**Background**

Technical universities teach mobile robotics with ROS and buy their equipment through a joint tender. They need a small four-wheeled indoor robot that students can program, extend and repair. It drives in labs and in teaching mazes with walls 150 mm high and lanes 400 mm wide. The tender covers 500 robots a year. Price matters: this is a middle-priced product, above a hobby kit and well below a research platform.

**Goals**

- Carry 5 kg, drive at 1.0 m/s and turn on the spot with that load.
- Run for 2.5 hours of mixed lab work on one charge.
- Scan the maze walls for mapping, with at least 300 degrees of free view.
- Take depth images over the walls, from at least 180 mm above the floor.
- Sense low obstacles close ahead and behind.
- Cross cable covers 10 mm high.
- Let students connect hobby servos, sensors, USB devices and a display without opening the robot.

**Constraints**

- Fits a storage locker of 350 x 350 x 350 mm with its adjustable parts in any position.
- At most 3.2 kg without payload.
- Standing empty on the floor, it survives a hand leaning with 200 N on the middle of its body, up to 60 mm ahead of or behind the centre. The camera survives 100 N downward and 50 N from any side.
- Dry rooms up to 30 °C.
- One switch, reached from outside, cuts all drives and electronics.
- Runs on the bench from a 12 V supply with a 5.5 x 2.1 mm plug.
- Battery cells are changed from outside, and repairs are done with common hand tools.

The maker is a small robotics firm with an assembly and electronics bench, a few machine tools and printers. Its suppliers offer machining, castings, mouldings, sheet work, extrusions, rubber parts, circuit boards and cable sets.

The designer's answer:

**Two heights in one maze**

The maze walls settle the layout first. I scan them with a spinning laser, which must look out below 150 mm, while the camera must look out above 180 mm. The obvious stack is a camera at the front of the deck with the lidar raised behind it. With the deck at 102.5 mm, the camera's lens would then sit at 136 mm, behind the wall. Tilted up 30 degrees, the camera rises 69 mm above its mounting face, so the laser would have to pass over it at 171 mm. Both are wrong.

So the lidar stands on the deck, with its scan plane at 134 mm, and the camera stands above and behind it on an arch 66 mm high, with its lens at 202 mm. The arch puts two legs in the laser's view. I set each leg on a ray from the lidar's axis, so that the laser meets only the edge of a 2 mm sheet, 62 mm away: 1.9 degrees. The same leg turned broadside, 28 mm wide, would hide about 25 degrees.

**Turning four fixed wheels**

I allow 2.84 kg for the robot. With 5 kg on it, each wheel carries 7.84 x 9.81 / 4 = 19.2 N.

Two driven wheels and two castors would turn most easily. But a castor wheel under a floor 24.5 mm up is at most 24 mm across, and to climb a 10 mm cable cover it needs a push of 11.8 / 2, nearly six times its load. Wheels steered as on a car can't turn on the spot. So all four wheels are fixed and driven, and the robot turns by running its sides against each other.

That scrubs the tyres. With 106 mm between axles and 195 mm between wheel centres, each wheel must drive with 53 / 111 of its friction force. At a friction of 0.8 and a wheel radius of 42.5 mm, that is 0.8 x 19.2 x 0.478 x 0.0425 = 0.31 N m laden, and 0.11 N m empty. Climbing the 10 mm edge with all four wheels driving takes 19.2 x 27.4 / (1 + 32.5 / 42.5), or 0.30 N m.

An 85 mm wheel needs 225 rpm for 1.0 m/s. I take a 25 mm gearmotor with a 34:1 gearbox, 300 rpm at 12 V. It gives 0.23 N m for each ampere above 0.3 A: 0.18 N m at the 1.1 A that its resettable fuse holds, and 0.44 N m at the bridge's limit of 2.2 A. A laden turn is therefore a short-time load. A gear slow enough to hold 0.31 N m for long would run at about 175 rpm, which misses the speed.

The motor with its encoder is 65 mm long. Two lie end to end in the 148 mm between the side walls, which gives a body 151 mm wide and 235 mm over the tyres.

The 4 mm output shaft carries the wheel overhung by 21 mm from its bush. With the payload that is 19.2 x 21 / 6.28 = 64 MPa. In a laden turn the tyre's sideways drag, 0.8 x 19.2 x 97.5 / 111 = 13.5 N at a lever of 42.5 mm, brings it to (403 + 574) / 6.28 = 156 MPa, and more at the flat. An outer bearing would relieve it, but would need a bracket outside each wheel. I drew the overhang all the same, and its consequence comes up again below.

Each wheel is an ABS rim with a natural rubber tyre on a foam insert. A brass hub, locked on the shaft's flat by a set screw, drives the rim through a 12 mm hexagon, and one M4 screw holds it.

**A body for 500 a year**

A moulded shell would need several large tools for 500 robots. Laser-cut and folded sheet needs none, and a port can move without a new mould. Moulds pay only for the rim, tyre and range sensor holder, of which 2,000 a year are needed.

The floor pan, two identical side walls, rear panel and cover are 1.5 mm aluminium 5052-H32, painted. A thread cut in that sheet would have three turns, so the sheets are joined with clinch nuts. The computer tray and battery bridge are galvanised steel and need no paint. The arch is 2 mm aluminium, because it takes the knocks on the camera.

The body is 78 mm high, and the inside stacks up from the floor. Three 18650 cells lie between the motors under the bridge. The controller stands on the bridge, with its underside at 31.5 mm, and the tray above it, at 49 mm, carries a Raspberry Pi 4. The top of the cooling fan reaches 69.9 mm and the deck's underside lies at 76.5 mm, which leaves 6.6 mm for the fan to draw from. Air enters by slots in the floor and leaves by slots in the rear slope.

The payload is to sit on a carrier screwed to the sides, into four nuts in the tray. The cover is cut back to the body's width there, so the carrier can rise past it. A load more than 28 mm above the deck reaches into the view of the lidar's 7 mm lens.

**Power and leads**

The cells hold 3 x 3.7 x 3.5 = 38.9 Wh. Two 5 A converters split the work: one feeds the computer, lidar and logic, the other the students' add-ons, so that a stalled servo can't pull down the computer. The main switch has three positions: battery, off and bench supply.

Two range sensors look ahead and two behind, 56.5 mm above the floor. The servo, sensor, expansion, USB and video sockets are all in the rear panel.

The camera's lead loops behind the arch and enters the deck by a 26 x 10 mm slot that passes its angled plug. Two of the lidar adapter's three leads lie in loops behind the nose, so that a hand reaches their plugs while the deck is held 50 mm up.

**Putting it together**

The battery bay goes onto the floor pan, then the side walls with their motors, then the controller. The computer is built up on its tray and slides in from the front, 1 mm above the front wall. It comes out the same way with only the deck off. The fitted rear panel follows, then the deck with lidar, arch and camera, then the wheels. The cells go in after that, through a hatch with two screws, and the antenna is screwed on last.

Most of the M3 screws are 5 mm long. Through the sheet they enter 3.5 mm, so none of these can bottom in the lidar's 4 mm threads or reach the gears.

**Against the brief**

- **Locker:** met. Height is 237 mm with the camera tilted fully up. The antenna also turns about its socket: pointing straight back it makes the length 269 mm, and sideways it stays within the 235 mm over the tyres.
- **Lane:** met. With the antenna upright the robot sweeps about 300 mm as it turns. With the antenna turned outward, its 60 mm whip sweeps 2 x (120 + 60) = 360 mm, where one of 85 mm would sweep about 410 mm and miss the target. The short whip may cost radio range, which is to be tested.
- **Mass:** to be checked. The robot as drawn has 2.84 kg, which leaves 0.36 kg for the hub bearings, carrier and bumpers.
- **Speed:** met while the pack gives about 10 V. It is missed on the last of the charge.
- **Laden turn:** met for short turns, 0.31 against 0.44 N m. It is missed for continuous turning, which is over the 0.18 N m that the fuse allows. A slower gear would cure this and a faster one the speed, so the buyer must say whether both misses may stand.
- **Payload:** missed until a carrier is supplied that holds the load fast if the robot tips. Where 5 kg fits below the laser's view has to be worked out. The life of the shafts is to be tested.
- **Cable covers:** to be tested. The sums give 0.30 against 0.44 N m, with 20.6 mm under the lowest screw heads.
- **Running time:** 38.9 / 15 W = 2.6 hours. That is a thin margin, to be tested. The computer, fan, radio, lidar and camera take 10.9 W of it, and four driving motors add at least 4 x 0.3 x 10 = 12 W, so it holds only if the robot drives for no more than about a third of the time. The buyer must say how much driving mixed lab work includes; more needs a larger pack.
- **Laser view:** met while no load stands more than 28 mm above the deck. The legs, camera lead and antenna hide about 12 degrees, which leaves 348.
- **Camera height:** met, with the lens at 202 mm.
- **Low obstacles:** missed. Two sensors at each end see those over about 55 mm high. Lower ones are missed close up, and so are narrow ones between the two beams or in front of the tyres. Each end needs a contact bumper as wide as the tyres, as low as the 10 mm cable covers allow. Its mounting, travel and switches have to be worked out.
- **Hand on the body:** missed on the floor. 200 N at 60 mm behind the centre puts 200 x 113 / 106 / 2 + 7 = 114 N on each rear wheel, and 114 x 21 / 6.28 = 380 MPa in the round shaft, more at its flat. The robot may be leant on only when its body is supported, until each hub runs in a bearing of its own, housed on the side wall inside the rim. Its alignment with the gearbox has to be worked out. The deck itself is to be tested at 200 N.
- **Loads on the camera:** to be tested. A sideways 50 N at the lens gives 10.1 N m and tips even the laden robot, which resists with 76.9 x 0.1175 = 9.0 N m. The fall can hit the arch and camera harder than the push. That blow has to be worked out, and the arch needs a guard if they can't take it.
- **Heat:** to be tested. The add-on converter at full load is the point to watch.
- **Add-ons and cell change:** met. The rear panel takes six servo plugs, sensors, two USB devices and a display. The three cells, 69 x 58.6 mm together, pass the 76 x 61 mm opening under the hatch.
- **Bench supply:** met up to the 5 A that its fuse holds, which isn't enough for full add-on load with all four motors working hard. If the buyer needs both at once on the bench, the fuse, jack and lead must be rated for more current.
- **Switch:** met. It is a rocker at the rear, though, not an emergency button.
- **Repair:** met with screwdrivers, hex keys and spanners. A worn tyre is glued on, so it is changed with its rim.
- **Price:** not costed. Parts, moulds and assembly have to be costed for 500 a year before release.

**Next**

The model that follows has no hub bearings, carrier or bumpers yet.

1. Before release, draw the hub bearings, carrier and bumpers, and weigh the robot again.
2. Also before release, get the buyer's answers on the gear, the share of driving and the bench supply.
3. Before release too, test the radio range with the 60 mm whip.

design.py (build123d, millimetres) builds the pieces and their assembly, and ends with product, the parts list, where each made piece names the folder of its shop programs. Its other words: bodies: what moves as one, the first standing still; joins: how the copies of a body hold; joints: a tree, each at 0 in the pose drawn; holds_by: the pair that keeps a setting, or hand, or load; flexible: thin and springy; stops: copies that meet at the end of a range; couples: gears, screws, belts and cables; rolls: how it runs on the floor; cables: drawn only; order: each copy with the way it comes from, and how far; show: about six seconds of the product at work; along: threaded on before the wire is fixed; carries: the load of its use; yearly: how many are made in a year; spec: the ratings, loads, sizes and flows of such a product; drives: what moves each axis; tools: tool points with their payload; unit: two parts of one bought reducer or screw. Part 1 of 2:

FILE: design.py
"""A skid-steered robot with lidar and depth camera. It drives toward -y; +x is its left side."""

from math import cos, radians, sin, sqrt, tan

from build123d import *


# Sheet and fasteners
SHEET = 1.5
BEND_OUT = 2 * SHEET  # every bend has an inside radius of one thickness
RELIEF = 1.5
CORNER_R = 2
M3_CLEAR = 3.4
PANEL_PLAY = 0.4  # round a bought part in a cut and coated hole
CLINCH_HOLE = 4.2  # self-clinching nuts and standoffs, M2.5 and M3
PCB = 1.6
PCB_HOLE = 3.2

# Body; its heights count from the underside of the floor
CLEARANCE = 24.5
BODY_W = 151
BODY_L = 196
BODY_H = 78
CHIN = 18
FRONT_WALL_H = 48  # behind the nose; the computer's tray slides in over it
FLANGE_W = 15
FLANGE_L = 157
SCREW_X = 68
SCREW_PITCH = 71
WALL_TOP_CUT = 16.5
WALL_CHIN_CUT = 17.5
TAB_Z = 43.5
TAB_W = 10
TAB_L = 12.5
SIDE_HOLE_Z = 68.5
TRAY_SCREW_Y = 21
SPARE_HOLE_Y = 8
PAN_LIP_W = 116
PAN_LIP_L = 20
PAN_LIP_SCREW = (40, 12.5)  # across, and up the lip
INLET = (18, 3)  # air slots in the floor, under the motors
INLET_Y = 60
INLET_PITCH = 7
INLET_COUNT = 13

# Cover; its heights count from the deck
COVER_W = 190
COVER_FOLD_Y = 81
NOSE_DROP = 19
NOSE_EDGE = [(79, -36), (56, -38), (25, -38)]
NOSE_POINT_Z = -40.5
WAIST_Y = 26
SHOULDER_Y = 47
WING_DROP = 16.5
TAIL_W = 110
TAIL_Y = 87
BADGE = 13
BADGE_T = 0.3
BADGE_DOWN = 14
LEAD_SLOT = (26, 10)  # passes the camera's angled USB plug
LEAD_Y = 33
LIDAR_LEAD_HOLE = (0, -48)

# Camera arch: each leg stands on a ray from the lidar's axis; (along the ray, height)
ARCH_SHEET = 2
ARCH_BEND = 2 * ARCH_SHEET
ARCH_H = 66
ARCH_ANGLE = 30
LEG_FRONT = [(66.5, ARCH_BEND), (59, 49.5), (57, 56.5), (53, ARCH_H - ARCH_BEND)]
LEG_REAR = [(96, ARCH_BEND), (89.5, 33.5), (86.5, ARCH_H - ARCH_BEND)]
ARCH_TOP_FRONT = (14, 37)
ARCH_TOP_REAR = (27, 84)
FOOT_W = 16
FOOT_TAPER = 6
FOOT_SCREWS = [(78, -10), (90, -10)]  # along and across the ray
TIE_HOLE = (76, -9)

# Wheels
WHEELBASE = 106
TRACK = 195
TYRE_D = 85
TYRE_W = 40
TYRE_WALL = 2.8
TREAD_COUNT = 20
TREAD_DEPTH = 0.8
TREAD_EDGE = 13.5
RIM_D = 64
RIM_W = 38.4
RIM_LIP = 1.7
RIM_SEAT_D = 60.6
RIM_BORE = 56
SPOKE_PAIRS = 8
SPOKE_W = 2.4
SPOKE_GAP = [(11, 2.2), (RIM_BORE / 2, 1.7)]  # (radius, half width) between the two of a pair
SPOKE_BACK = [(8.6, 8.5), (RIM_BORE / 2 + 0.5, 13.5)]  # (radius, z)
RIM_FILLET = 0.5
BOSS_FILLET = 0.9  # half the wall, at the floor of the hexagon socket and the root of its boss
WEB_FACE = 11.5
BOSS_D = 14
BOSS_FACE = 12.5
WHEEL_SCREW_SEAT = 9.7
WASHER = (4.3, 9, 0.8)  # ISO 7089 M4
HEX_AF = 12  # 12 mm hobby wheel hexagon
HEX_FLOOR = 7.5
HEX_DEPTH = 6
HEX_CORNER_R = 1.2
DRAFT = 0.6
HUB_L = 26
HUB_D = 11.5
HUB_HEX_L = 8
HUB_BORE_L = 9
HUB_THREAD_L = 10
HUB_CHAMFER = 0.5
HUB_NOSE = 10.2  # clears the fillet at the socket's floor
HUB_CORNER_D = 13.5  # clears the socket's rounded corners
SET_SCREW_Z = 4
FOAM_D = 77
FOAM_W = 26
FOAM_BORE = 59  # stretched onto the rim

# 25 mm gearmotor with 4 mm D shaft
GEAR_RATIO = 34
GEARBOX_D = 25
GEARBOX_L = 21
CAN_D = 24.4
MOTOR_L = 54
MOTOR_BOSS_D = 7
MOTOR_SCREW_PITCH = 17
SHAFT_D = 4
SHAFT_L = 12.5
SHAFT_FLAT = 1.5
ENCODER_PLUG = (16, -58)  # above the axis, and along it
ENCODER_D = 24
ENCODER_PLUG_W = 14
ENCODER_CAP = (9.4, 1)  # length and wall

# Range sensors
RANGE_X = 50
RANGE_Z = 32
RANGE_WINDOW = (29.5, 8)
RANGE_SCREW_PITCH = 37
RANGE_HOLDER = (45, 12, 2.2)
RANGE_PROUD = 0.8
RANGE_BOARD = (45, 12)

# Battery bay
CELL_D = 18.6  # protected 18650
CELL_L = 69
CELL_PITCH = 20
CELL_Z = 12
HOLDER = (78, 62, 20)
HOLDER_BASE = 2
HOLDER_SCREWS = [(26, 10), (-26, -10)]
PULL_RIBBON = (12, 0.15)
PULL_RIBBON_X = 15
PULL_TAIL = 40
BATTERY_FUSE = (28, 10, 1.2)
BATTERY_LEAD_Z = 14.5
HATCH_OPENING = (76, 61)
HATCH = (86, 88)
HATCH_SCREW_Y = 37.5
PAD = (60, 54, 4)
PAD_R = 3
BRIDGE_W = 88
BRIDGE_SPAN = 118
BRIDGE_L = 70
BRIDGE_H = 23.5
BRIDGE_SCREWS = (106, 50)

# Controller
CONTROLLER = (116, 85)
CONTROLLER_HOLES = (68, 56)
STANDOFF_L = 8
SOCKET_Y = 37.5
MOTOR_SOCKET_X = 30
RANGE_SOCKET = (42, 31)
BATTERY_SOCKET = (0, 40)
SWITCH_SOCKET = (-14, SOCKET_Y)
JACK_SOCKET = (13, SOCKET_Y)
COMPUTER_SOCKET = (0, -SOCKET_Y)
LIDAR_SOCKET = (-15, -39)
SUPPLY_SOCKET = (49, SOCKET_Y)
VH_PITCH = 3.96  # JST VH
VH_PINS_Y = SOCKET_Y - 0.5
XT30_PITCH = 5
RIBBON_SOCKET = (-48, 0)
CONNECTORS = {"XH6": (17.4, 5.8, 9.8), "PH2": (5.9, 4.5, 8), "PH6": (13.9, 4.5, 8), "PH8": (17.9, 4.5, 8), "PH2 side": (5.9, 9.6, 4.8),
              "PH8 side": (17.9, 9.6, 4.8), "SH5": (7, 3, 5.5), "VH2": (7.9, 8.5, 16.5), "VH3": (11.8, 8.5, 16.5), "GH4": (8.3, 4.3, 6),
              "XT30": (10, 24, 5.2), "SHD40": (22.4, 5.1, 6.5)}  # mated: length, width, height
IMU = (20, 27)
IMU_AT = (28.5, 0)
IMU_ROWS = [(-11.43, 6), (11.43, 4)]  # place and pins of its two headers; they differ, so it fits one way round only

# Computer and its tray
TRAY_Z = 49
TRAY_L = 62
TRAY_H = 24.5
TRAY_WINDOW = (36, 30)
CARD_WINDOW = (30, 26)  # a finger and thumb reach the memory card
CARD_WINDOW_X = 51
PI = (85, 56, 1.5)  # Raspberry Pi 4
PI_HOLES = (58, 49)
PI_HOLES_X = 10
PI_HOLE_D = 2.7
PI_STANDOFF_L = 6
PI_USB_Y = (1, 19)
PI_USB_Z = (5.5, 14)
PI_PORT_X = -45
PI_HDMI_X = 3
PI_HEADER = (51, 5, 2.5)  # base of the 2 x 20 pins
PIN_PITCH = 2.54
PROCESSOR = (13, -4.5, 2.4)  # place and height
USB_TONGUE = (12, 4.54, 9)  # USB type A
USB_GRIP = (28, 7.6, 14)  # angled: along its lead, thick, and out from the socket
USB_GRIP_AT = 6
RADIO = (15, 6, 15)
RADIO_SOCKET_Z = 11
COAX_PLUG = (3, 2)  # U.FL
SINK = (40, 30, 10)
SINK_WELL_Z = 4
FAN = (25, 7)
SPACER_L = 11
HEADER_BOARD = (65, 3.5, 16)  # length; reach from the pins toward the fan, and away from it
LINK_SOCKET = (12, -13)
FAN_SOCKET = (-12, -13)
ADAPTER = (36, 18)
ADAPTER_Y = -66

# Rear panel; openings are (x, height)
REAR_KNEE_Z = 58
REAR_SLOPE_L = 23
REAR_SLOPE_W = 147
REAR_CHIN_L = 24.5
REAR_STANDOFF_L = 10  # all pins end behind the panel's face
REAR_BOARD = (83, 16, 55)  # width, bottom, top
SERVO_ROW, HEADER_ROW, BUTTON_ROW = 27, 38.3, 49
REAR_BOARD_HOLES = [(-37.5, BUTTON_ROW), (37.5, BUTTON_ROW), (-23, 26), (23, 26)]
BUTTONS = [(x, BUTTON_ROW) for x in (-29.5, -21.5, -13.5, -5.5)]
LAMPS = [(x, BUTTON_ROW + up) for up in (2.4, -2.4) for x in (2.5, 8, 13.5)]
LAMP_D = 3
PORTS = {"expansion": ((-9, HEADER_ROW), (34, 9.8)),  # box header for a 20-way IEC 60603-13 socket
         "sensor": ((18, HEADER_ROW), (16.2, 9.8)),  # the same, 6-way
         "servo": ((-9.5, SERVO_ROW), (17, 9)),  # six JR or Futaba plugs
         "service": ((9.5, SERVO_ROW), (12.5, 9.5)),  # passes a USB micro-B plug's 10.6 x 8.5 overmould
         "charge": ((25.5, BUTTON_ROW), (15, 8))}  # passes a JST XH 4-way plug
RIBBON_HEADER = (-35, 28.5)
SUPPLY_HEADER = (37.5, 31)
USB_FEED_SOCKET = (20, 19.5)
BALANCE_SOCKET = (9.5, 21)
SWITCH_AT = (-52.2, 46.5)
SWITCH_CUT = (19.2, 13)  # 21 x 15 snap-in rocker
SWITCH_DEPTH = 17
JACK_AT = (51.5, 46.5)
JACK_D = 8
PORT_UP = 11.5
USB_X = -27
USB_PITCH = 18
USB_SCREW_PITCH = 44
HDMI_X = 26
HDMI_SCREW_PITCH = 27
OUTLET = (11, 2.5)  # air slots along the top of the slope
OUTLET_AT = (-6, 19)
OUTLET_PITCH = 14
OUTLET_COUNT = 7

# Antenna
ANTENNA_X = 51
ANTENNA_UP = 15
SMA_D = 6.35  # RP-SMA, 1/4-36
ANTENNA_D = 10
KNUCKLE_OUT = 30.5
KNUCKLE_R = 4.5
KNUCKLE_RANGE = [-45, 45]  # from a right angle to straight
WHIP_L = 60  # turned outward, it still clears the maze walls as the robot turns
WHIP_TIP_D = 7.6

# Lidar
LIDAR_Y = -20
LIDAR_D = 76
LIDAR_BASE_H = 19.2
LIDAR_GAP = 0.6
LIDAR_HEAD_D = 74.6
LIDAR_HEAD_H = 22
LIDAR_WINDOW = (60, 12)
LIDAR_WINDOW_Z = 11.5
LIDAR_OPTICS = [(-21, 6, 24), (18, 7, 15)]  # laser and receiver: across, diameter, and how far forward
LIDAR_SCREW_PITCH = 40
LIDAR_THREAD_L = 4
LIDAR_TURN = 16
LIDAR_BEARING = (30, 42, 7)  # 6806
LIDAR_BEARING_Z = 18
LIDAR_WELL = (62, 7)  # diameter and floor
LIDAR_POST_D = 33
LIDAR_STATOR = (50, 6)
LIDAR_ROTOR = (51, 56)
LIDAR_MOTOR_Z = 8

# Camera; from its mounting screw
CAMERA_Y = 26.5
CAMERA = (165, 40, 30)
CAMERA_FRONT = -23
CAMERA_Z = 33.5
LENS_X = (-37.5, 12.5, 37.5)
LENS_D = 13.6
MICROPHONE_X = 61
EYE = (-24, 5.5)
MESH_W = 2.6
CAMERA_FOOT = (60, 13)
NECK_W = 36
TILT_AXIS = (28.5, 6.5)
TILT = 30
CAMERA_LEAD_X = 8
CAMERA_LEAD_D = 4.5

DIAGONAL = sqrt(0.5)
HALF_W, HALF_L = BODY_W / 2, BODY_L / 2
INNER_W = HALF_W - SHEET
AXLE_Z = TYRE_D / 2
DECK_Z = CLEARANCE + BODY_H
FOLD_45 = BEND_OUT * tan(radians(22.5))
PAN_LIP_Y = HALF_L - CHIN - SHEET / DIAGONAL
BATTERY_PINS_Y = BATTERY_SOCKET[1] - CONNECTORS["XT30"][1] / 2 + 1
LEAD_SLOT_AT = ((LEAD_SLOT[1] - LEAD_SLOT[0]) / 2, LEAD_Y)
PI_HEADER_AT = (PI_HOLES_X, -PI_HOLES[1] / 2)
REAR_BOARD_BACK = REAR_STANDOFF_L + PCB
DECK_SCREWS = [(x, y) for x in (-SCREW_X, SCREW_X) for y in (-SCREW_PITCH, 0, SCREW_PITCH)]
RANGE_SCREWS = [x + side * RANGE_SCREW_PITCH / 2 for x in (-RANGE_X, RANGE_X) for side in (-1, 1)]
PORT_SCREWS = [x + side * pitch / 2 for x, pitch in ((USB_X, USB_SCREW_PITCH), (HDMI_X, HDMI_SCREW_PITCH)) for side in (-1, 1)]
NOSE_SLOPE = Plane((0, -COVER_FOLD_Y, 0), x_dir=(1, 0, 0), z_dir=(0, -1, 1))
REAR_SLOPE = Plane((0, HALF_L, REAR_KNEE_Z), x_dir=(1, 0, 0), z_dir=(0, -1, -1))  # looks inward; its y runs up the slope
REAR_CHIN = Plane((0, PAN_LIP_Y, 0), x_dir=(1, 0, 0), z_dir=(0, -1, 1))  # between the pan's lip and the rear panel
UP, DOWN = (Align.CENTER, Align.CENTER, Align.MIN), (Align.CENTER, Align.CENTER, Align.MAX)


def grid(pitch_x, pitch_y, x=0, y=0):
    """The four corners of a hole pattern."""
    return [(x + i * pitch_x / 2, y + j * pitch_y / 2) for i in (-1, 1) for j in (-1, 1)]


def both_sides(points):
    """An outline from the points of its +x half."""
    return [*points, *[(-x, y) for x, y in reversed(points) if x]]


def on_ray(along, across, side=1):
    """A point beside the ray of an arch leg, from the lidar's axis."""
    a = radians(ARCH_ANGLE)
    return side * (along * sin(a) + across * cos(a)), along * cos(a) - across * sin(a)


def folded(plane, *path, thickness=SHEET):
    """The section of a folded sheet: the path runs along one face, and the metal lies to its left."""
    face = [Vector(p) for p in path]
    runs = [(b - a).normalized() for a, b in zip(face, face[1:])]
    normals = [Vector(-run.Y, run.X) for run in runs]
    mitres = [(a + b) / (1 + a.dot(b)) for a, b in zip([normals[0], *normals], [*normals, normals[-1]])]
    back = [point + mitre * thickness for point, mitre in zip(face, mitres)]
    with BuildSketch(plane) as section:
        with BuildLine():
            Polyline(*face, *reversed(back), close=True)
        make_face()
        for k in range(1, len(face) - 1):
            outer, inner = (face[k], back[k]) if runs[k - 1].cross(runs[k]).Z > 0 else (back[k], face[k])
            fillet(section.vertices().sort_by_distance(inner)[0], thickness)
            fillet(section.vertices().sort_by_distance(outer)[0], 2 * thickness)
    return section.sketch


def outline(plane, points, radius=0):
    """A polygon, with its corners rounded."""
    with BuildSketch(plane) as sketch:
        with BuildLine():
            Polyline(*points, close=True)
        make_face()
        if radius:
            fillet(sketch.vertices(), radius)
    return sketch.sketch


def corners(part):
    """The short edges across a sheet's thickness."""
    return part.edges().filter_by(GeomType.LINE).filter_by(lambda edge: abs(edge.length - SHEET) < 1e-4)


def range_windows():
    """The windows and screw holes of two range sensors."""
    with BuildSketch(Plane.XZ) as sketch:
        with Locations([(x, RANGE_Z) for x in (-RANGE_X, RANGE_X)]):
            Rectangle(*RANGE_WINDOW)
        with Locations([(x, RANGE_Z) for x in RANGE_SCREWS]):
            Circle(M3_CLEAR / 2)
    return sketch.sketch


# ---------------------------------------------------------------- folded sheet

def make_cover():
    nose_y = COVER_FOLD_Y + NOSE_DROP
    with BuildPart() as cover:
        section = folded(Plane.YZ, (COVER_FOLD_Y + WING_DROP, -WING_DROP), (COVER_FOLD_Y, 0), (-COVER_FOLD_Y, 0),
                         (-nose_y, -NOSE_DROP), (-nose_y, NOSE_POINT_Z - 1))
        extrude(section, COVER_W / 2, both=True)
        # the waist between the wheel guards
        for side in (-1, 1):
            waist = [(COVER_W / 2, -SHOULDER_Y), (HALF_W, -WAIST_Y), (HALF_W, WAIST_Y), (COVER_W / 2, SHOULDER_Y)]
            extrude(outline(Plane.XY, [(side * x, y) for x, y in waist]), SHEET, both=True, mode=Mode.SUBTRACT)
        # the pointed lower edge of the nose
        with BuildSketch(Plane.XZ.offset(nose_y)) as trim:
            with BuildLine():
                Polyline(both_sides([(0, NOSE_POINT_Z), *reversed(NOSE_EDGE), (COVER_W / 2, -NOSE_DROP - FOLD_45),
                                     (COVER_W / 2, NOSE_POINT_Z - 2)]), close=True)
            make_face()
            fillet(trim.vertices().sort_by_distance((0, NOSE_POINT_Z))[0], 60)
            fillet(trim.vertices().filter_by(lambda v: abs(abs(v.X) - NOSE_EDGE[0][0]) < 0.01), 5)
        extrude(amount=-SHEET, mode=Mode.SUBTRACT)
        # the flat tail between the two wings, with a relief at each side
        root = COVER_FOLD_Y - FOLD_45 - RELIEF
        with Locations((0, root, 0)):
            Box(TAIL_W + 2 * RELIEF, 2 * WING_DROP, 2 * WING_DROP, align=(Align.CENTER, Align.MIN, Align.MAX), mode=Mode.SUBTRACT)
            Box(TAIL_W, TAIL_Y - root, SHEET, align=(Align.CENTER, Align.MIN, Align.MAX))
        fillet(corners(cover).filter_by(lambda edge: edge.center().Y > TAIL_Y - 1), CORNER_R)
        with BuildSketch():
            feet = [on_ray(*screw, side) for screw in FOOT_SCREWS for side in (-1, 1)]
            with Locations(*DECK_SCREWS, *grid(LIDAR_SCREW_PITCH, LIDAR_SCREW_PITCH, 0, LIDAR_Y), *[(x, y + LIDAR_Y) for x, y in feet]):
                Circle(M3_CLEAR / 2)
            with Locations(LEAD_SLOT_AT):
                SlotOverall(*LEAD_SLOT)
            with Locations(LIDAR_LEAD_HOLE):
                SlotOverall(16, 8)  # passes the lidar's plug
        extrude(amount=-SHEET, mode=Mode.SUBTRACT)
    return cover.part


def make_floor_pan():
    lip = PAN_LIP_L * DIAGONAL
    with BuildPart() as pan:
        section = folded(Plane.YZ, (-HALF_L, FRONT_WALL_H), (-HALF_L, CHIN), (CHIN - HALF_L, 0), (PAN_LIP_Y, 0), (PAN_LIP_Y + lip, lip))
        extrude(section, HALF_W, both=True)
        # the rear lip is narrower than the floor
        with Locations([(side * (BODY_W + PAN_LIP_W) / 4, PAN_LIP_Y - FOLD_45, 0) for side in (-1, 1)]):
            Box((BODY_W - PAN_LIP_W) / 2, 2 * lip, 2 * lip, align=(Align.CENTER, Align.MIN, Align.MIN), mode=Mode.SUBTRACT)
        fillet(corners(pan).filter_by(lambda edge: edge.center().Y > PAN_LIP_Y + 5 or edge.center().Z > FRONT_WALL_H - 1), CORNER_R)
        with BuildSketch():
            RectangleRounded(*HATCH_OPENING, 3)
            with Locations(*DECK_SCREWS, *grid(*BRIDGE_SCREWS)):
                Circle(M3_CLEAR / 2)
            with Locations((0, -HATCH_SCREW_Y), (0, HATCH_SCREW_Y)):
                Circle(CLINCH_HOLE / 2)
            with GridLocations(INLET_PITCH, 2 * INLET_Y, INLET_COUNT, 2):
                SlotOverall(*INLET, rotation=90)
        extrude(amount=SHEET, mode=Mode.SUBTRACT)
        with BuildSketch(REAR_CHIN):
            with Locations([(side * PAN_LIP_SCREW[0], PAN_LIP_SCREW[1]) for side in (-1, 1)]):
                Circle(CLINCH_HOLE / 2)
        extrude(amount=SHEET, mode=Mode.SUBTRACT)
        extrude(range_windows(), HALF_L, mode=Mode.SUBTRACT)
    return pan.part


def make_side_wall():
    """The same piece serves left and right. Its outer face lies at x = 0."""
    end, bottom, top = HALF_L - SHEET, SHEET, BODY_H - SHEET
    with BuildPart() as wall:
        extrude(folded(Plane.XZ, (-FLANGE_W, bottom), (0, bottom), (0, top), (-FLANGE_W, top)), FLANGE_L / 2, both=True)
        plate = [(end - WALL_CHIN_CUT + BEND_OUT, bottom + BEND_OUT), (end, bottom + WALL_CHIN_CUT),
                 (end, top - WALL_TOP_CUT), (end - WALL_TOP_CUT + BEND_OUT, top - BEND_OUT)]
        extrude(outline(Plane.YZ, both_sides(plate)), SHEET, dir=(-1, 0, 0))
        # a tab at each end; the lower of its two reliefs shows under the nose
        with Locations([(0, side * end, TAB_Z) for side in (-1, 1)]):
            Box(4 * SHEET, 2 * (BEND_OUT + 1), TAB_W + 2 * RELIEF, mode=Mode.SUBTRACT)
        extrude(folded(Plane.XY.offset(TAB_Z), (-TAB_L, -end), (0, -end), (0, end), (-TAB_L, end)), TAB_W / 2, both=True)
        fillet(corners(wall).filter_by(lambda edge: edge.center().X < 1 - TAB_L), CORNER_R)
        with BuildSketch():
            with Locations([(SCREW_X - HALF_W, y) for y in (-SCREW_PITCH, 0, SCREW_PITCH)]):
                Circle(CLINCH_HOLE / 2)
        extrude(amount=BODY_H, mode=Mode.SUBTRACT)
        with BuildSketch(Plane.XZ):
            with Locations((SCREW_X - HALF_W, TAB_Z)):
                Circle(CLINCH_HOLE / 2)
        extrude(amount=HALF_L, both=True, mode=Mode.SUBTRACT)
        with BuildSketch(Plane.YZ):
            with Locations([(side * y, SIDE_HOLE_Z) for side in (-1, 1) for y in (TRAY_SCREW_Y, SPARE_HOLE_Y)]):
                Circle(M3_CLEAR / 2)
            with Locations([(side * WHEELBASE / 2, AXLE_Z - CLEARANCE) for side in (-1, 1)]):
                Circle((MOTOR_BOSS_D + PANEL_PLAY) / 2)  # pilot of the 25 mm gearmotor
                with GridLocations(MOTOR_SCREW_PITCH, 0, 2, 1):
                    Circle(M3_CLEAR / 2)
        extrude(amount=-SHEET, mode=Mode.SUBTRACT)
    return wall.part


def make_rear_panel():
    chin, slope = REAR_CHIN_L * DIAGONAL, REAR_SLOPE_L * DIAGONAL
    with BuildPart() as panel:
        section = folded(Plane.YZ, (HALF_L - chin, CHIN - chin), (HALF_L, CHIN), (HALF_L, REAR_KNEE_Z), (HALF_L - slope, REAR_KNEE_Z + slope))
        extrude(section, HALF_W, both=True)
        # the slope goes between the side walls
        with Locations([(side * (BODY_W + REAR_SLOPE_W) / 4, HALF_L, REAR_KNEE_Z - FOLD_45) for side in (-1, 1)]):
            Box((BODY_W - REAR_SLOPE_W) / 2, 2 * slope, 2 * slope, align=(Align.CENTER, Align.MAX, Align.MIN), mode=Mode.SUBTRACT)
        fillet(corners(panel).filter_by(lambda edge: edge.center().Y < HALF_L - 10), CORNER_R)
        extrude(range_windows(), -HALF_L, mode=Mode.SUBTRACT)
        with BuildSketch(Plane.XZ.offset(-HALF_L)):
            with Locations((-SCREW_X, TAB_Z), (SCREW_X, TAB_Z)):
                Circle(M3_CLEAR / 2)
            with Locations(*REAR_BOARD_HOLES, *BUTTONS):
                Circle(CLINCH_HOLE / 2)
            with Locations(LAMPS):
                Circle(LAMP_D / 2)
            with Locations(SWITCH_AT):
                Rectangle(*SWITCH_CUT)
            with Locations(JACK_AT):
                Circle((JACK_D + PANEL_PLAY) / 2)
            for centre, size in PORTS.values():
                with Locations(centre):
                    RectangleRounded(*size, 0.8)
        extrude(amount=SHEET, mode=Mode.SUBTRACT)
        with BuildSketch(REAR_SLOPE):
            with Locations([(x, PORT_UP) for x in PORT_SCREWS]):
                Circle(M3_CLEAR / 2)
            with Locations([(USB_X + side * USB_PITCH / 2, PORT_UP) for side in (-1, 1)]):
                RectangleRounded(14, 6.6, 0.8)  # USB type A
            with Locations((HDMI_X, PORT_UP)):
                RectangleRounded(16, 6.6, 0.8)  # HDMI type A
            with Locations((ANTENNA_X, ANTENNA_UP)):
                Circle(6.7 / 2)
            with Locations(OUTLET_AT), GridLocations(OUTLET_PITCH, 0, OUTLET_COUNT, 1):
                SlotOverall(*OUTLET)
        extrude(amount=SHEET, mode=Mode.SUBTRACT)
        with BuildSketch(REAR_CHIN):
            with Locations([(side * PAN_LIP_SCREW[0], PAN_LIP_SCREW[1]) for side in (-1, 1)]):
                Circle(M3_CLEAR / 2)
        extrude(amount=-SHEET, mode=Mode.SUBTRACT)
    return panel.part


def make_camera_arch():
    """Its origin lies on the lidar's axis."""
    a, skin = radians(ARCH_ANGLE), ARCH_SHEET / 2
    across = Plane((0, 0, 0), x_dir=(cos(a), -sin(a), 0), z_dir=(-sin(a), -cos(a), 0))
    along = Plane((0, 0, 0), x_dir=(sin(a), cos(a), 0), z_dir=(cos(a), -sin(a), 0))
    root = skin - ARCH_BEND
    with BuildPart() as arch:
        extrude(folded(across, (-FOOT_W, 0), (skin, 0), (skin, ARCH_H), (root - 1, ARCH_H), thickness=ARCH_SHEET), -LEG_REAR[0][0])
        with BuildSketch(along):
            with BuildLine():
                Polyline(LEG_REAR[0], (LEG_REAR[0][0], 0), (LEG_FRONT[0][0], 0), *LEG_FRONT[:2])
                ThreePointArc(*LEG_FRONT[1:])
                Polyline(LEG_FRONT[-1], (LEG_FRONT[-1][0], ARCH_H), (LEG_REAR[-1][0], ARCH_H), LEG_REAR[-1])
                ThreePointArc(*LEG_REAR)
            make_face()
        extrude(amount=FOOT_W, both=True, mode=Mode.INTERSECT)
        toe = LEG_FRONT[0][0]
        taper = [on_ray(toe, root), on_ray(toe, -FOOT_W), on_ray(toe + FOOT_TAPER, -FOOT_W)]
        extrude(outline(Plane.XY, taper), ARCH_SHEET, dir=(0, 0, 1), mode=Mode.SUBTRACT)
        with Locations([on_ray(*screw) for screw in FOOT_SCREWS]):
            Cylinder(CLINCH_HOLE / 2, ARCH_SHEET, align=UP, mode=Mode.SUBTRACT)
        mirror(about=Plane.YZ)
        top = [ARCH_TOP_FRONT, on_ray(LEG_FRONT[-1][0], root - 1), on_ray(LEG_REAR[-1][0], root - 1), ARCH_TOP_REAR]
        extrude(outline(Plane.XY.offset(ARCH_H), both_sides(top)), ARCH_SHEET, dir=(0, 0, -1))
        with BuildSketch(Plane.XY.offset(ARCH_H)):
            with Locations((0, CAMERA_Y - LIDAR_Y)):
                Circle(6.6 / 2)
            with Locations([on_ray(*TIE_HOLE, side) for side in (-1, 1)]):
                Circle(M3_CLEAR / 2)
        extrude(amount=-ARCH_SHEET, mode=Mode.SUBTRACT)
    return arch.part


def make_computer_tray():
    with BuildPart() as tray:
        extrude(folded(Plane.XZ, (-INNER_W, TRAY_H), (-INNER_W, 0), (INNER_W, 0), (INNER_W, TRAY_H)), TRAY_L / 2, both=True)
        fillet(corners(tray).group_by(Axis.Z)[-1], CORNER_R)
        with BuildSketch():
            with Locations(grid(*PI_HOLES, PI_HOLES_X)):
                Circle(CLINCH_HOLE / 2)
            with Locations((PI_HOLES_X, 0)):
                RectangleRounded(*TRAY_WINDOW, 5)  # air for the computer
            with Locations((CARD_WINDOW_X, 0)):
                RectangleRounded(*CARD_WINDOW, 5)
        extrude(amount=SHEET, mode=Mode.SUBTRACT)
        with BuildSketch(Plane.YZ):
            with Locations([(side * y, SIDE_HOLE_Z - TRAY_Z) for side in (-1, 1) for y in (TRAY_SCREW_Y, SPARE_HOLE_Y)]):
                Circle(CLINCH_HOLE / 2)
        extrude(amount=INNER_W, both=True, mode=Mode.SUBTRACT)
    return tray.part


def make_battery_bridge():
    leg, top = BRIDGE_W / 2 - SHEET, BRIDGE_H - SHEET
    with BuildPart() as bridge:
        section = folded(Plane.XZ, (-BRIDGE_SPAN / 2, 0), (-leg, 0), (-leg, top), (leg, top), (leg, 0), (BRIDGE_SPAN / 2, 0))
        extrude(section, BRIDGE_L / 2, both=True)
        fillet(corners(bridge).filter_by(lambda edge: abs(edge.center().X) > BRIDGE_SPAN / 2 - 1), CORNER_R)
        with Locations(*grid(*BRIDGE_SCREWS), *grid(*CONTROLLER_HOLES), *HOLDER_SCREWS):
            Cylinder(CLINCH_HOLE / 2, BRIDGE_H, align=UP, mode=Mode.SUBTRACT)
    return bridge.part


def make_hatch():
    with BuildPart() as hatch:
        with BuildSketch():
            RectangleRounded(*HATCH, 6)
            with Locations((0, -HATCH_SCREW_Y), (0, HATCH_SCREW_Y)):
                Circle(M3_CLEAR / 2, mode=Mode.SUBTRACT)
        extrude(amount=SHEET)
    return hatch.part


def make_hatch_pad():
    """Presses the cells into their holder."""
    with BuildPart() as pad:
        with BuildSketch():
            RectangleRounded(*PAD[:2], PAD_R)
        extrude(amount=PAD[2])
    return pad.part


def make_badge():
    with BuildPart() as badge:
        with BuildSketch():
            RectangleRounded(BADGE, BADGE, 0.5)
        extrude(amount=BADGE_T)
    return badge.part


# ---------------------------------------------------------------- wheel; z runs outward from the middle of the tyre

def tyre_section(sunk=0):
    """Half the tyre's section, filled to the axis; sunk gives the floor of the grooves."""
    r, w = TYRE_D / 2 - sunk, TYRE_W / 2
    with BuildSketch(Plane.XZ) as section:
        with BuildLine():
            crown = ThreePointArc((r - 2, -15.5), (r, 0), (r - 2, 15.5))
            TangentArc(crown @ 1, (r - 5, w - 1), tangent=crown % 1)
            TangentArc(crown @ 0, (r - 5, 1 - w), tangent=-(crown % 0))
            Polyline((r - 5, w - 1), (RIM_D / 2 + 0.2, w), (0, w), (0, -w), (RIM_D / 2 + 0.2, -w), (r - 5, 1 - w))
        make_face()
    return section.sketch


def tread_groove():
    """One swept groove, from beside the centre line out over the shoulder."""
    with BuildPart() as groove:
        with BuildSketch(Plane.YZ.offset(TYRE_D / 2 - 8)):
            with BuildLine():
                ThreePointArc((-10, 2), (1.5, 5.8), (10.6, TREAD_EDGE))
                Polyline((10.6, TREAD_EDGE), (11.6, 17.5), (10.9, 17.5), (9.9, TREAD_EDGE + 0.3))
                ThreePointArc((9.9, TREAD_EDGE + 0.3), (0.9, 6.7), (-10.2, 3))
                Line((-10.2, 3), (-10, 2))
            make_face()
        extrude(amount=9, dir=(1, 0, 0))
        revolve(tyre_section(TREAD_DEPTH), Axis.Z, mode=Mode.SUBTRACT)
    return groove.part


def tyre_room():
    """The section of the air inside the tyre and its beads."""
    r, bead, seat = TYRE_D / 2 - TYRE_WALL, RIM_W / 2 - RIM_LIP, RIM_SEAT_D / 2
    with BuildSketch(Plane.XZ) as section:
        with BuildLine():
            ThreePointArc((r - 1.8, -14.8), (r, 0), (r - 1.8, 14.8))
            for side in (-1, 1):
                Polyline([(x, side * z) for x, z in [(r - 1.8, 14.8), (r - 3.4, 16.4), (RIM_D / 2 + 2, 16.6), (RIM_D / 2, bead - 2.5), (seat, bead - 2.5),
                                                     (seat, bead), (RIM_D / 2 + 0.2, bead), (RIM_D / 2 + 0.2, TYRE_W / 2), (0, TYRE_W / 2), (0, 0)]])
        make_face()
    return section.sketch


def make_tyre():
    left = tread_groove()
    right = left.mirror(Plane.XY).rotate(Axis.Z, 180 / TREAD_COUNT)
    with BuildPart() as tyre:
        revolve(tyre_section(), Axis.Z)
        revolve(tyre_room(), Axis.Z, mode=Mode.SUBTRACT)
        with BuildSketch(Plane.XZ):
            with Locations((TYRE_D / 2, 0)):
                Rectangle(2 * TREAD_DEPTH, 1)
            with Locations([(TYRE_D / 2 - 1.5, side * (TREAD_EDGE + 0.5)) for side in (-1, 1)]):
                Rectangle(1.2, 0.6)
        revolve(axis=Axis.Z, mode=Mode.SUBTRACT)
        with PolarLocations(0, TREAD_COUNT, start_angle=3):
            add([left, right], mode=Mode.SUBTRACT)
    return tyre.part


def make_rim():
    w, bore, lip, seat = RIM_W / 2, RIM_BORE / 2, RIM_D / 2, RIM_SEAT_D / 2
    (boss_r, back), (barrel_r, waist) = SPOKE_BACK
    socket, bead = HEX_FLOOR - HEX_DEPTH, w - RIM_LIP
    with BuildPart() as rim:
        # the boss, the dished disc, and the barrel with a lip for each bead
        with BuildSketch(Plane.XZ) as section:
            with BuildLine():
                Polyline((0, socket), (boss_r - 0.2, socket), *SPOKE_BACK, (barrel_r + (w + waist) * tan(radians(DRAFT)), -w), (lip, -w), (lip, -bead),
                         (seat, -bead), (seat, bead), (lip, bead), (lip, w), (seat, w), (BOSS_D / 2, WEB_FACE), (BOSS_D / 2 - 0.4, BOSS_FACE),
                         (0, BOSS_FACE), close=True)
            make_face()
            for corner in ((seat, -bead), (seat, bead), (BOSS_D / 2, WEB_FACE)):
                fillet(section.vertices().sort_by_distance(corner)[0], RIM_FILLET)
            fillet(section.vertices().sort_by_distance((boss_r, back))[0], BOSS_FILLET)
        revolve(axis=Axis.Z)
        # the windows leave pairs of spokes, which close in toward the rim
        (root, wide), (_, narrow) = SPOKE_GAP
        with BuildSketch(Plane.XY.offset(-w)) as windows:
            Circle(bore)
            with PolarLocations(0, SPOKE_PAIRS):
                Polygon((0, -wide - SPOKE_W), (root, -wide - SPOKE_W), (seat, -narrow - SPOKE_W), (seat, narrow + SPOKE_W), (root, wide + SPOKE_W),
                        (0, wide + SPOKE_W), align=None, mode=Mode.SUBTRACT)
                Polygon((root, -wide), (bore, -narrow), (bore, narrow), (root, wide), align=None)
            fillet(windows.vertices().filter_by(lambda v: Vector(v).length > root + 0.5), RIM_FILLET)
            fillet(windows.vertices().filter_by(lambda v: Vector(v).length < root + 0.5), 1.6)
        mirror(extrude(amount=w - back, taper=DRAFT, mode=Mode.PRIVATE), about=Plane.XY, mode=Mode.SUBTRACT)
        # the hub's socket, rounded in its corners and at its floor
        with BuildSketch(Plane.XY.offset(socket)):
            RegularPolygon(HEX_AF / 2 + 0.15, 6, major_radius=False)
        extrude(amount=HEX_DEPTH, taper=DRAFT, mode=Mode.SUBTRACT)
        fillet(rim.edges().filter_by(lambda edge: abs(edge.center().Z - socket - HEX_DEPTH / 2) < 0.01), HEX_CORNER_R)
        fillet(rim.faces().filter_by(Plane.XY).sort_by_distance((0, 0, HEX_FLOOR))[0].edges(), BOSS_FILLET)
        with Locations((0, 0, socket)):
            Cone(7.4, 5.9, 1, align=UP, mode=Mode.SUBTRACT)  # lead-in
        with Locations((0, 0, BOSS_FACE)):
            CounterBoreHole(4.5 / 2, WASHER[1] / 2 + 0.2, BOSS_FACE - WHEEL_SCREW_SEAT)
    return rim.part


def make_hub():
    """. z runs from the motor to the wheel."""
    c, corner = HUB_CHAMFER, HUB_CORNER_D / 2
    with BuildPart() as hub:
        with BuildSketch():
            RegularPolygon(HEX_AF / 2, 6, major_radius=False)
        extrude(amount=HUB_L)
        shoulder, tail = HUB_L - HUB_HEX_L, HUB_L - HUB_THREAD_L
        turned = [(SHAFT_D / 2 + c, 0), (HUB_D / 2 - c, 0), (HUB_D / 2, c), (HUB_D / 2, shoulder), (corner, shoulder), (corner, HUB_L + HUB_NOSE / 2 - corner),
                  (HUB_NOSE / 2, HUB_L), (2 + c, HUB_L), (2, HUB_L - c), (2, tail), (3.3 / 2, tail), (3.3 / 2, HUB_BORE_L), (SHAFT_D / 2, HUB_BORE_L), (SHAFT_D / 2, c)]
        revolve(outline(Plane.XZ, turned), Axis.Z, mode=Mode.INTERSECT)
        with BuildSketch(Plane.XZ):
            with Locations((0, SET_SCREW_Z)):
                Circle(3 / 2)
        extrude(amount=-HUB_D, mode=Mode.SUBTRACT)
    return hub.part


def make_tyre_foam():
    with BuildPart() as foam:
        Cylinder(FOAM_D / 2, FOAM_W)
        Hole(FOAM_BORE / 2)
    return foam.part


# ---------------------------------------------------------------- range sensor and boards

def make_range_holder():
    """z = 0 lies against the inside of the wall."""
    length, width, back = RANGE_HOLDER
    face = SHEET + RANGE_PROUD
    with BuildPart() as holder:
        with BuildSketch():
            RectangleRounded(length, width, 1.5)
            with GridLocations(RANGE_SCREW_PITCH, 0, 2, 1):
                Circle(M3_CLEAR / 2, mode=Mode.SUBTRACT)
        extrude(amount=-back)
        with BuildSketch():
            Rectangle(RANGE_WINDOW[0] - 0.4, RANGE_WINDOW[1] - 0.4)
        extrude(amount=face, taper=1)
        with BuildSketch(Plane.XY.offset(-back)):
            RectangleRounded(25, 5, 1)  # room for the chip and its capacitors
        extrude(amount=back, taper=1, mode=Mode.SUBTRACT)
        with BuildSketch():
            Rectangle(5.6, 3.6)
        extrude(amount=face, taper=-12, mode=Mode.SUBTRACT)
        # a scoop beside the eye
        with BuildSketch(Plane.XY.offset(face)):
            with Locations((-6, 0)):
                SlotOverall(13, 6)
        with BuildSketch(Plane.XY.offset(face - 1.1)):
            with Locations((-3.2, 0)):
                SlotOverall(5.5, 3.4)
        loft(mode=Mode.SUBTRACT)
    return holder.part


def make_range_board():
    with BuildPart() as board:
        with BuildSketch():
            Rectangle(*RANGE_BOARD)
            with GridLocations(RANGE_SCREW_PITCH, 0, 2, 1):
                Circle(PCB_HOLE / 2, mode=Mode.SUBTRACT)
        extrude(amount=PCB)
    return board.part


def make_controller():
    with BuildPart() as board:
        with BuildSketch():
            RectangleRounded(*CONTROLLER, CORNER_R)
            with Locations(grid(*CONTROLLER_HOLES)):
                Circle(PCB_HOLE / 2, mode=Mode.SUBTRACT)
            # the pins of the power connectors
            for (x, _), pins in ((SWITCH_SOCKET, 3), (JACK_SOCKET, 2)):
                with Locations((x, VH_PINS_Y)), GridLocations(VH_PITCH, 0, pins, 1):
                    Circle(1.7 / 2, mode=Mode.SUBTRACT)
            with Locations((BATTERY_SOCKET[0], BATTERY_PINS_Y)), GridLocations(XT30_PITCH, 0, 2, 1):
                Circle(1.9 / 2, mode=Mode.SUBTRACT)
        extrude(amount=PCB)
    return board.part


def make_rear_board():
    """. Its parts face the rear panel, so its y runs down: a point (x, height) of the panel lies at (x, -height)."""
    width, bottom, top = REAR_BOARD
    with BuildPart() as board:
        with BuildSketch():
            with Locations((0, -(bottom + top) / 2)):
                RectangleRounded(width, top - bottom, 1)
            with Locations([(x, -z) for x, z in REAR_BOARD_HOLES]):
                Circle(PCB_HOLE / 2, mode=Mode.SUBTRACT)
        extrude(amount=PCB)
    return board.part


def make_header_board():
    """Covers all 40 of the computer's pins. Its screws fit in one place only, and turned round it meets the heat sink.."""
    length, inward, outward = HEADER_BOARD
    with BuildPart() as board:
        with BuildSketch():
            with Locations((0, (inward - outward) / 2)):
                RectangleRounded(length, inward + outward, CORNER_R)
            with GridLocations(PI_HOLES[0], 0, 2, 1):
                Circle(PI_HOLE_D / 2, mode=Mode.SUBTRACT)
        extrude(amount=PCB)
    return board.part


# ---------------------------------------------------------------- bought: gearmotor; z runs out of its face

def make_gearmotor():
    with BuildPart() as case:
        shell = [(3, 2.5), (MOTOR_BOSS_D / 2, 2.5), (MOTOR_BOSS_D / 2, 0), (GEARBOX_D / 2, 0), (GEARBOX_D / 2, -GEARBOX_L), (CAN_D / 2, -GEARBOX_L),
                 (CAN_D / 2, 2 - MOTOR_L), (CAN_D / 2 - 1, -MOTOR_L), (1.03, -MOTOR_L), (1.03, 4 - MOTOR_L), (8.4, 4 - MOTOR_L), (8.4, -GEARBOX_L - 3),
                 (1.03, -GEARBOX_L - 3), (1.03, 2 - GEARBOX_L), (11.5, 2 - GEARBOX_L), (11.5, -7), (3, -7)]
        revolve(outline(Plane.XZ, shell), Axis.Z)
        with GridLocations(MOTOR_SCREW_PITCH, 0, 2, 1):
            Cylinder(3 / 2, 6, align=DOWN, mode=Mode.SUBTRACT)
    return case.part


def make_gearmotor_bush():
    with BuildPart() as bush:
        with Locations((0, 0, 2.5)):
            Cylinder(3, 9.5, align=DOWN)
        Hole(SHAFT_D / 2 + 0.01)
    return bush.part


def make_gearmotor_shaft():
    with BuildPart() as shaft:
        r = SHAFT_D / 2 - 0.01
        revolve(outline(Plane.XZ, [(0, SHAFT_L), (r - 0.3, SHAFT_L), (r, SHAFT_L - 0.3), (r, -7.1), (9, -7.1), (9, -11), (0, -11)]), Axis.Z)
        with Locations((0, SHAFT_FLAT, SHAFT_L)):
            Box(SHAFT_D, 1, 9, align=(Align.CENTER, Align.MIN, Align.MAX), mode=Mode.SUBTRACT)
    return shaft.part


def make_gearmotor_rotor():
    """Pinion, armature and the encoder's magnet disc."""
    with BuildPart() as rotor:
        steps = [(0, -11.3), (2.5, -11.3), (2.5, -18), (1, -18), (1, -25), (8, -25), (8, -44), (3, -44), (3, -49.5), (1, -49.5), (1, -60), (7, -60), (7, -63.5), (0, -63.5)]
        revolve(outline(Plane.XZ, steps), Axis.Z)
    return rotor.part


def make_encoder_board():
    height, along = ENCODER_PLUG
    with BuildPart() as board:
        with BuildSketch(Plane.XY.offset(-MOTOR_L)):
            Circle(ENCODER_D / 2)
            Rectangle(ENCODER_PLUG_W, 13, align=(Align.CENTER, Align.MIN))
            Circle(2, mode=Mode.SUBTRACT)
        extrude(amount=-PCB)
        with Locations(Plane.XY.offset(-MOTOR_L - PCB)):
            with Locations((0, height)):
                Box(ENCODER_PLUG_W, 8, -2 * (along + MOTOR_L + PCB), align=(Align.CENTER, Align.MAX, Align.MAX))  # six-way socket with its plug
            with PolarLocations(6, 2, 225, 180):
                Box(3, 4, 3.5, align=DOWN)  # Hall sensors
    return board.part


def make_encoder_cap():
    """Shuts the magnet disc in, so that no lead can touch it."""
    (length, wall), back = ENCODER_CAP, -MOTOR_L - PCB
    with BuildPart() as cap:
        with Locations((0, 0, back)):
            Cylinder(ENCODER_D / 2, length, align=DOWN)
            Cylinder(ENCODER_D / 2 - wall, length - wall, align=DOWN, mode=Mode.SUBTRACT)
            with Locations((0, ENCODER_D / 2)):
                Box(ENCODER_PLUG_W, 8, 2 * (back - ENCODER_PLUG[1]), align=DOWN, mode=Mode.SUBTRACT)  # for the socket
        fillet(cap.edges().sort_by(Axis.Z)[0], wall)
    return cap.part


# ---------------------------------------------------------------- bought: lidar, camera, antenna

def make_lidar_base():
    with BuildPart() as base:
        Cylinder(LIDAR_D / 2, LIDAR_BASE_H, align=UP)
        chamfer(base.edges().filter_by(GeomType.CIRCLE), 0.4)
        # a well for the motor, round the post that carries the head
        with Locations((0, 0, LIDAR_WELL[1])):
            Cylinder(LIDAR_WELL[0] / 2, LIDAR_BASE_H, align=UP, mode=Mode.SUBTRACT)
        Cylinder(LIDAR_POST_D / 2, LIDAR_BEARING_Z, align=UP)
        Cylinder(LIDAR_BEARING[0] / 2, LIDAR_BEARING_Z + LIDAR_BEARING[2], align=UP)
        with Locations(grid(LIDAR_SCREW_PITCH, LIDAR_SCREW_PITCH)):
            Cylinder(3 / 2, LIDAR_THREAD_L, align=UP, mode=Mode.SUBTRACT)
    return base.part


def make_lidar_stator():
    """Twelve wound teeth."""
    d, height = LIDAR_STATOR
    with BuildPart() as stator:
        with BuildSketch():
            Circle(d / 2)
            with PolarLocations(d / 2, 12):
                SlotOverall(12, 2.5, mode=Mode.SUBTRACT)
            Circle(LIDAR_POST_D / 2, mode=Mode.SUBTRACT)
        extrude(amount=height)
    return stator.part


def make_ring(bore, outside, height):
    """A washer, or the lidar's bearing or magnet ring."""
    with BuildPart() as ring:
        Cylinder(outside / 2, height, align=UP)
        Hole(bore / 2)
    return ring.part


def lidar_window():
    """The recess of the bezel in the head's wall."""
    with BuildPart() as recess:
        with BuildSketch(Plane.XZ):
            with Locations((0, LIDAR_WINDOW_Z)):
                SlotOverall(*LIDAR_WINDOW)
        extrude(amount=LIDAR_D / 2)
        Cylinder(LIDAR_HEAD_D / 2 - 2.2, LIDAR_HEAD_H, align=UP, mode=Mode.SUBTRACT)
    return recess.part


def make_lidar_head():
    r, seat_r = LIDAR_HEAD_D / 2, LIDAR_BEARING[1] / 2 + 0.01
    seat = LIDAR_BEARING_Z + LIDAR_BEARING[2] - LIDAR_BASE_H - LIDAR_GAP
    with BuildPart() as head:
        with BuildSketch(Plane.XZ):
            with BuildLine():
                Polyline((0, LIDAR_HEAD_H), (0, seat + 1), (seat_r - 2, seat + 1), (seat_r - 2, seat), (seat_r, seat), (seat_r, 0),
                         (r - 0.4, 0), (r, 0.4), (r - 0.2, 11.5))
                shoulder = TangentArc((r - 0.2, 11.5), (r - 8.5, LIDAR_HEAD_H - 1.4), tangent=(0, 1))
                TangentArc((0, LIDAR_HEAD_H), shoulder @ 1, tangent=(1, 0))
            make_face()
        revolve(axis=Axis.Z)
        add(lidar_window(), mode=Mode.SUBTRACT)
        # the laser's and the receiver's throat
        with BuildSketch(Plane.XZ.offset(12)):
            with Locations((-16, LIDAR_WINDOW_Z), (16, LIDAR_WINDOW_Z)):
                SlotOverall(19, 7.6)
        extrude(amount=r, mode=Mode.SUBTRACT)
        # a barrel in each, with its lens sunk in the end
        for x, d, reach in LIDAR_OPTICS:
            with BuildSketch(Plane.XZ.offset(reach)):
                with Locations((x, LIDAR_WINDOW_Z)):
                    Circle(d / 2)
            extrude(amount=12 - reach)
            with Locations(Plane.XZ.offset(reach)), Locations((x, LIDAR_WINDOW_Z)):
                Cone(d / 4, d / 2 - 0.6, 1, align=DOWN, mode=Mode.SUBTRACT)
    return head.part


def make_lidar_bezel():
    with BuildPart() as bezel:
        add(lidar_window())
        Cylinder(LIDAR_HEAD_D / 2 - 0.3, LIDAR_HEAD_H, align=UP, mode=Mode.INTERSECT)
        with BuildSketch(Plane.XZ):
            with Locations((0, LIDAR_WINDOW_Z)):
                SlotOverall(LIDAR_WINDOW[0] - 6, LIDAR_WINDOW[1] - 4)
        extrude(amount=LIDAR_D / 2, mode=Mode.SUBTRACT)
    return bezel.part

def make_camera():
    width, depth, height = CAMERA
    front = Plane.XZ.offset(-CAMERA_FRONT).shift_origin((0, CAMERA_FRONT, CAMERA_Z))
    hinge_y, hinge_z = TILT_AXIS
    with BuildPart() as camera:
        with BuildSketch(front):
            SlotOverall(width, height)
        extrude(amount=-depth)
        fillet(camera.edges().filter_by(Plane.XZ), 1.2)
        with BuildSketch(front):
            SlotOverall(width - 7, height - 6.5)
        extrude(amount=-0.6, mode=Mode.SUBTRACT)
        with BuildSketch(front):
            with Locations([(x, 0) for x in LENS_X]):
                Circle(LENS_D / 2)
            with Locations([(side * MICROPHONE_X, 0) for side in (-1, 1)]):
                SlotOverall(2.6, 1.1, rotation=90)
            with Locations([(EYE[0], side * EYE[1]) for side in (-1, 1)]):
                Circle(1.4)
        extrude(amount=-4, mode=Mode.SUBTRACT)
        with Locations([(side * width / 2, CAMERA_FRONT + depth / 2, CAMERA_Z) for side in (-1, 1)]):
            Box(2, depth, MESH_W, mode=Mode.SUBTRACT)
        # the neck lies on the foot; the spur behind its knuckle ends the tilt
        with BuildSketch(Plane.YZ):
            with Locations((CAMERA_FRONT + 8, CAMERA_FOOT[1] - 0.5)):
                Rectangle(hinge_y - CAMERA_FRONT - 8, CAMERA_Z - height / 2 - CAMERA_FOOT[1] + 1, align=(Align.MIN, Align.MIN))
            with Locations(TILT_AXIS):
                Circle(hinge_z - 1.2)
                Rectangle(hinge_z - 1.2, 8, align=(Align.MAX, Align.MIN))
                Rectangle(hinge_z - 1, hinge_z - 1, rotation=TILT, align=(Align.MIN, Align.MAX))
                Circle(2, mode=Mode.SUBTRACT)
        extrude(amount=NECK_W / 2, both=True)
    return camera.part


def make_camera_foot():
    width, height = CAMERA_FOOT
    hinge_y, hinge_z = TILT_AXIS
    with BuildPart() as foot:
        with BuildSketch(Plane.XZ.offset(-CAMERA_FRONT)):
            with Locations((0, height / 2)):
                SlotOverall(width, height)
        extrude(amount=-5)
        fillet(foot.edges().group_by(Axis.Y)[0], 1)
        with BuildSketch(Plane.XZ.offset(-CAMERA_FRONT - 5)):
            with Locations((0, height / 2 - 0.25)):
                SlotOverall(width - 3, height - 0.5)
        extrude(amount=CAMERA_FRONT + 5 - hinge_y)
        with BuildSketch(Plane.XY.offset(hinge_z + 0.1)) as barrel:
            with Locations((0, hinge_y)):
                Rectangle(width, hinge_z - 0.1, align=(Align.CENTER, Align.MIN))
            fillet(barrel.vertices().group_by(Axis.Y)[-1], 5.5)
        revolve(axis=Axis((0, hinge_y, hinge_z + 0.1), (1, 0, 0)))
        with Locations((0, hinge_y, 0)):
            Box(NECK_W + 6, 2 * hinge_z, 1, align=UP)
        with Locations((0, hinge_y + 2, 1)):
            Box(NECK_W + 0.2, 2 * hinge_z + 6, height, align=UP, mode=Mode.SUBTRACT)
        with Locations((0, hinge_y, hinge_z)):
            Cylinder(2, NECK_W + 2, rotation=(0, 90, 0))
        Cylinder(6 / 2, 8, align=UP, mode=Mode.SUBTRACT)  # this camera's foot has M6
    return foot.part


def make_camera_lens():
    with BuildPart() as lens:
        with BuildSketch(Plane.XZ):
            with BuildLine():
                Polyline((0, 1.8), (0, 0), (LENS_D / 2, 0), (LENS_D / 2, 3.2), (LENS_D / 2 - 0.6, 3.2), (3, 1.6), (2.2, 1.6), (2.2, 1.2))
                TangentArc((0, 1.8), (2.2, 1.2), tangent=(1, 0))
            make_face()
        revolve(axis=Axis.Z)
    return lens.part


def make_camera_eye():
    with BuildPart() as eye:
        Cylinder(1.4, 3.2, align=UP)
    return eye.part


def make_camera_mesh():
    with BuildPart() as mesh:
        Box(0.8, CAMERA[1] - 2.4, MESH_W)
    return mesh.part


def make_antenna_socket():
    """z = 0 lies against the inside of the panel."""
    with BuildPart() as socket:
        with BuildSketch():
            RegularPolygon(4, 6, major_radius=False)
        extrude(amount=-2)
        Cylinder(SMA_D / 2, 10, align=UP)
        Cylinder(1.5, 8, align=DOWN)
    return socket.part


def make_antenna_stub():
    """z runs out of the panel; it screws down to 4.5 above it."""
    r, shoulder = ANTENNA_D / 2, KNUCKLE_OUT - KNUCKLE_R
    with BuildPart() as stub:
        sleeve = [(SMA_D / 2, 4.5), (r, 4.5), (r, 14), (r - 0.4, 14), (r - 0.4, 14.6), (r, 14.6), (r, shoulder), (0, shoulder), (0, 9.5), (SMA_D / 2, 9.5)]
        revolve(outline(Plane.XZ, sleeve), Axis.Z)
        with Locations((0, 0, 4.5)), PolarLocations(r, 18):
            Box(0.6, 0.8, 9.5, align=UP, mode=Mode.SUBTRACT)  # flutes of the coupling nut
        with BuildSketch(Plane.YZ):
            with Locations((0, KNUCKLE_OUT)):
                Circle(3.2)
                Rectangle(6.4, KNUCKLE_R, align=(Align.CENTER, Align.MAX))
                Circle(1, mode=Mode.SUBTRACT)
        extrude(amount=2, both=True)
    return stub.part


def make_antenna_whip():
    """Its origin lies in the knuckle."""
    r, tip = ANTENNA_D / 2 + 0.2, WHIP_TIP_D / 2
    with BuildPart() as whip:
        with BuildSketch(Plane.XZ):
            with BuildLine():
                Polyline((0, WHIP_L), (0, -KNUCKLE_R), (r, -KNUCKLE_R), (r, 20), (tip + 0.2, 38), (tip, 49.5), (tip - 0.3, 49.8), (tip, 50.1), (tip, WHIP_L - tip))
                RadiusArc((tip, WHIP_L - tip), (0, WHIP_L), -tip)
            make_face()
        revolve(axis=Axis.Z)
        # the fork's two flats stop it straight and at a right angle
        with BuildSketch(Plane.YZ):
            with BuildLine():
                RadiusArc((0, -KNUCKLE_R), (-KNUCKLE_R, 0), KNUCKLE_R)
                Polyline((-KNUCKLE_R, 0), (-KNUCKLE_R, r), (-r - 1, r), (-r - 1, -KNUCKLE_R - 1), (0, -KNUCKLE_R - 1), (0, -KNUCKLE_R))
            make_face()
        extrude(amount=r, both=True, mode=Mode.SUBTRACT)
        Box(4.1, 2 * ANTENNA_D, 2 * KNUCKLE_R, mode=Mode.SUBTRACT)
        Cylinder(1, 6, rotation=(0, 90, 0))
    return whip.part


# ---------------------------------------------------------------- bought: electrics

def make_computer():
    length, width, thick = PI
    with BuildPart() as computer:
        with BuildSketch():
            RectangleRounded(length, width, 3)
            with Locations(grid(*PI_HOLES, PI_HOLES_X)):
                Circle(PI_HOLE_D / 2, mode=Mode.SUBTRACT)
        extrude(amount=thick)
        with Locations(Plane.XY.offset(thick)):
            with Locations([(PI_PORT_X + 8.5, y) for y in PI_USB_Y]):
                Box(17, 14.5, 16, align=UP)
            with Locations((PI_PORT_X + 10.5, -17.75)):
                Box(21, 16, 13.5, align=UP)  # Ethernet
            with Locations(PI_HEADER_AT):
                Box(*PI_HEADER, align=UP)
                with GridLocations(PIN_PITCH, PIN_PITCH, 20, 2):
                    Box(0.64, 0.64, 8.5, align=UP)
            with Locations([(PI_HDMI_X + x, width / 2 - 3) for x in (0, 13.5, 28.3)]):
                Box(7.5, 8, 3.4, align=UP)  # video and USB-C
            with Locations(PROCESSOR[:2]):
                Box(15, 15, PROCESSOR[2], align=UP)  # processor
            with Locations((-3, -4.5)):
                Box(10, 15, 1, align=UP)  # memory
            with Locations((30.5, -13.5)):
                Box(11, 13, 1.6, align=UP)  # its own radio, switched off in the metal body
        with Locations((length / 2 - 5, 0, 0)):
            Box(15, 12, 1.4, align=DOWN)  # memory card
        with Locations([(PI_PORT_X, y, z) for y in PI_USB_Y for z in PI_USB_Z]):
            Box(18, 12, 4.5, mode=Mode.SUBTRACT)  # USB type A
        with Locations((PI_HDMI_X, width / 2 + 1, thick + 1.7)):
            Box(5.8, 10, 2.2, mode=Mode.SUBTRACT)  # HDMI type D
    return computer.part


def make_heat_sink():
    length, width, height = SINK
    with BuildPart() as sink:
        Box(length, width, 1.5, align=UP)
        with GridLocations(0, (width - 1.2) / 9, 1, 10):
            Box(length, 1.2, height, align=UP)
        with Locations((0, 0, SINK_WELL_Z)):
            Box(FAN[0] + 0.4, FAN[0] + 0.4, height, align=UP, mode=Mode.SUBTRACT)
    return sink.part


def make_fan():
    """It draws from under the deck and blows out through the fins."""
    side, height = FAN
    with BuildPart() as fan:
        with BuildSketch():
            RectangleRounded(side, side, 2)
            Circle(side / 2 - 0.7, mode=Mode.SUBTRACT)
        extrude(amount=height)
        Cylinder(side / 4, height - 0.5, align=UP)
        with PolarLocations(side / 3, 4, 45):
            Box(side / 3, 1.2, 1, align=UP)  # struts
        with Locations((0, 0, 4)), PolarLocations(side / 3, 7):
            Box(side / 4 - 0.5, 5.5, 0.6, rotation=(40, 0, 0))  # blades
    return fan.part


def make_plug(tongue, grip, aside=0):
    """A moulded plug; z runs out from the mouth of its socket. An angled plug's grip lies aside, and its lead leaves toward +x."""
    with BuildPart() as plug:
        Box(*tongue, align=DOWN)
        with BuildSketch():
            with Locations((aside, 0)):
                RectangleRounded(*grip[:2], 1.5)
        extrude(amount=grip[2])
    return plug.part


def make_radio():
    """z runs out from the mouth of its USB socket."""
    with BuildPart() as radio:
        add(make_plug(USB_TONGUE, RADIO))
        with Locations((0, RADIO[1] / 2, RADIO_SOCKET_Z)):
            Cylinder(1, 1.25, rotation=(-90, 0, 0), align=UP)  # U.FL
    return radio.part


def make_antenna_plug():
    """Its lead leaves toward -x."""
    d, height = COAX_PLUG
    with BuildPart() as plug:
        Cylinder(d / 2, height, align=UP)
        with Locations((0, 0, height)):
            Box(d, 1.6, 1.4, align=(Align.MAX, Align.CENTER, Align.MAX))
        Cylinder(0.99, 1.3, align=UP, mode=Mode.SUBTRACT)
    return plug.part


def make_header_plug():
    with BuildPart() as plug:
        Box(*PI_HEADER[:2], SPACER_L - PI_HEADER[2], align=UP)
        with GridLocations(PIN_PITCH, PIN_PITCH, 20, 2):
            Box(0.6, 0.6, 6.2, align=UP, mode=Mode.SUBTRACT)
    return plug.part
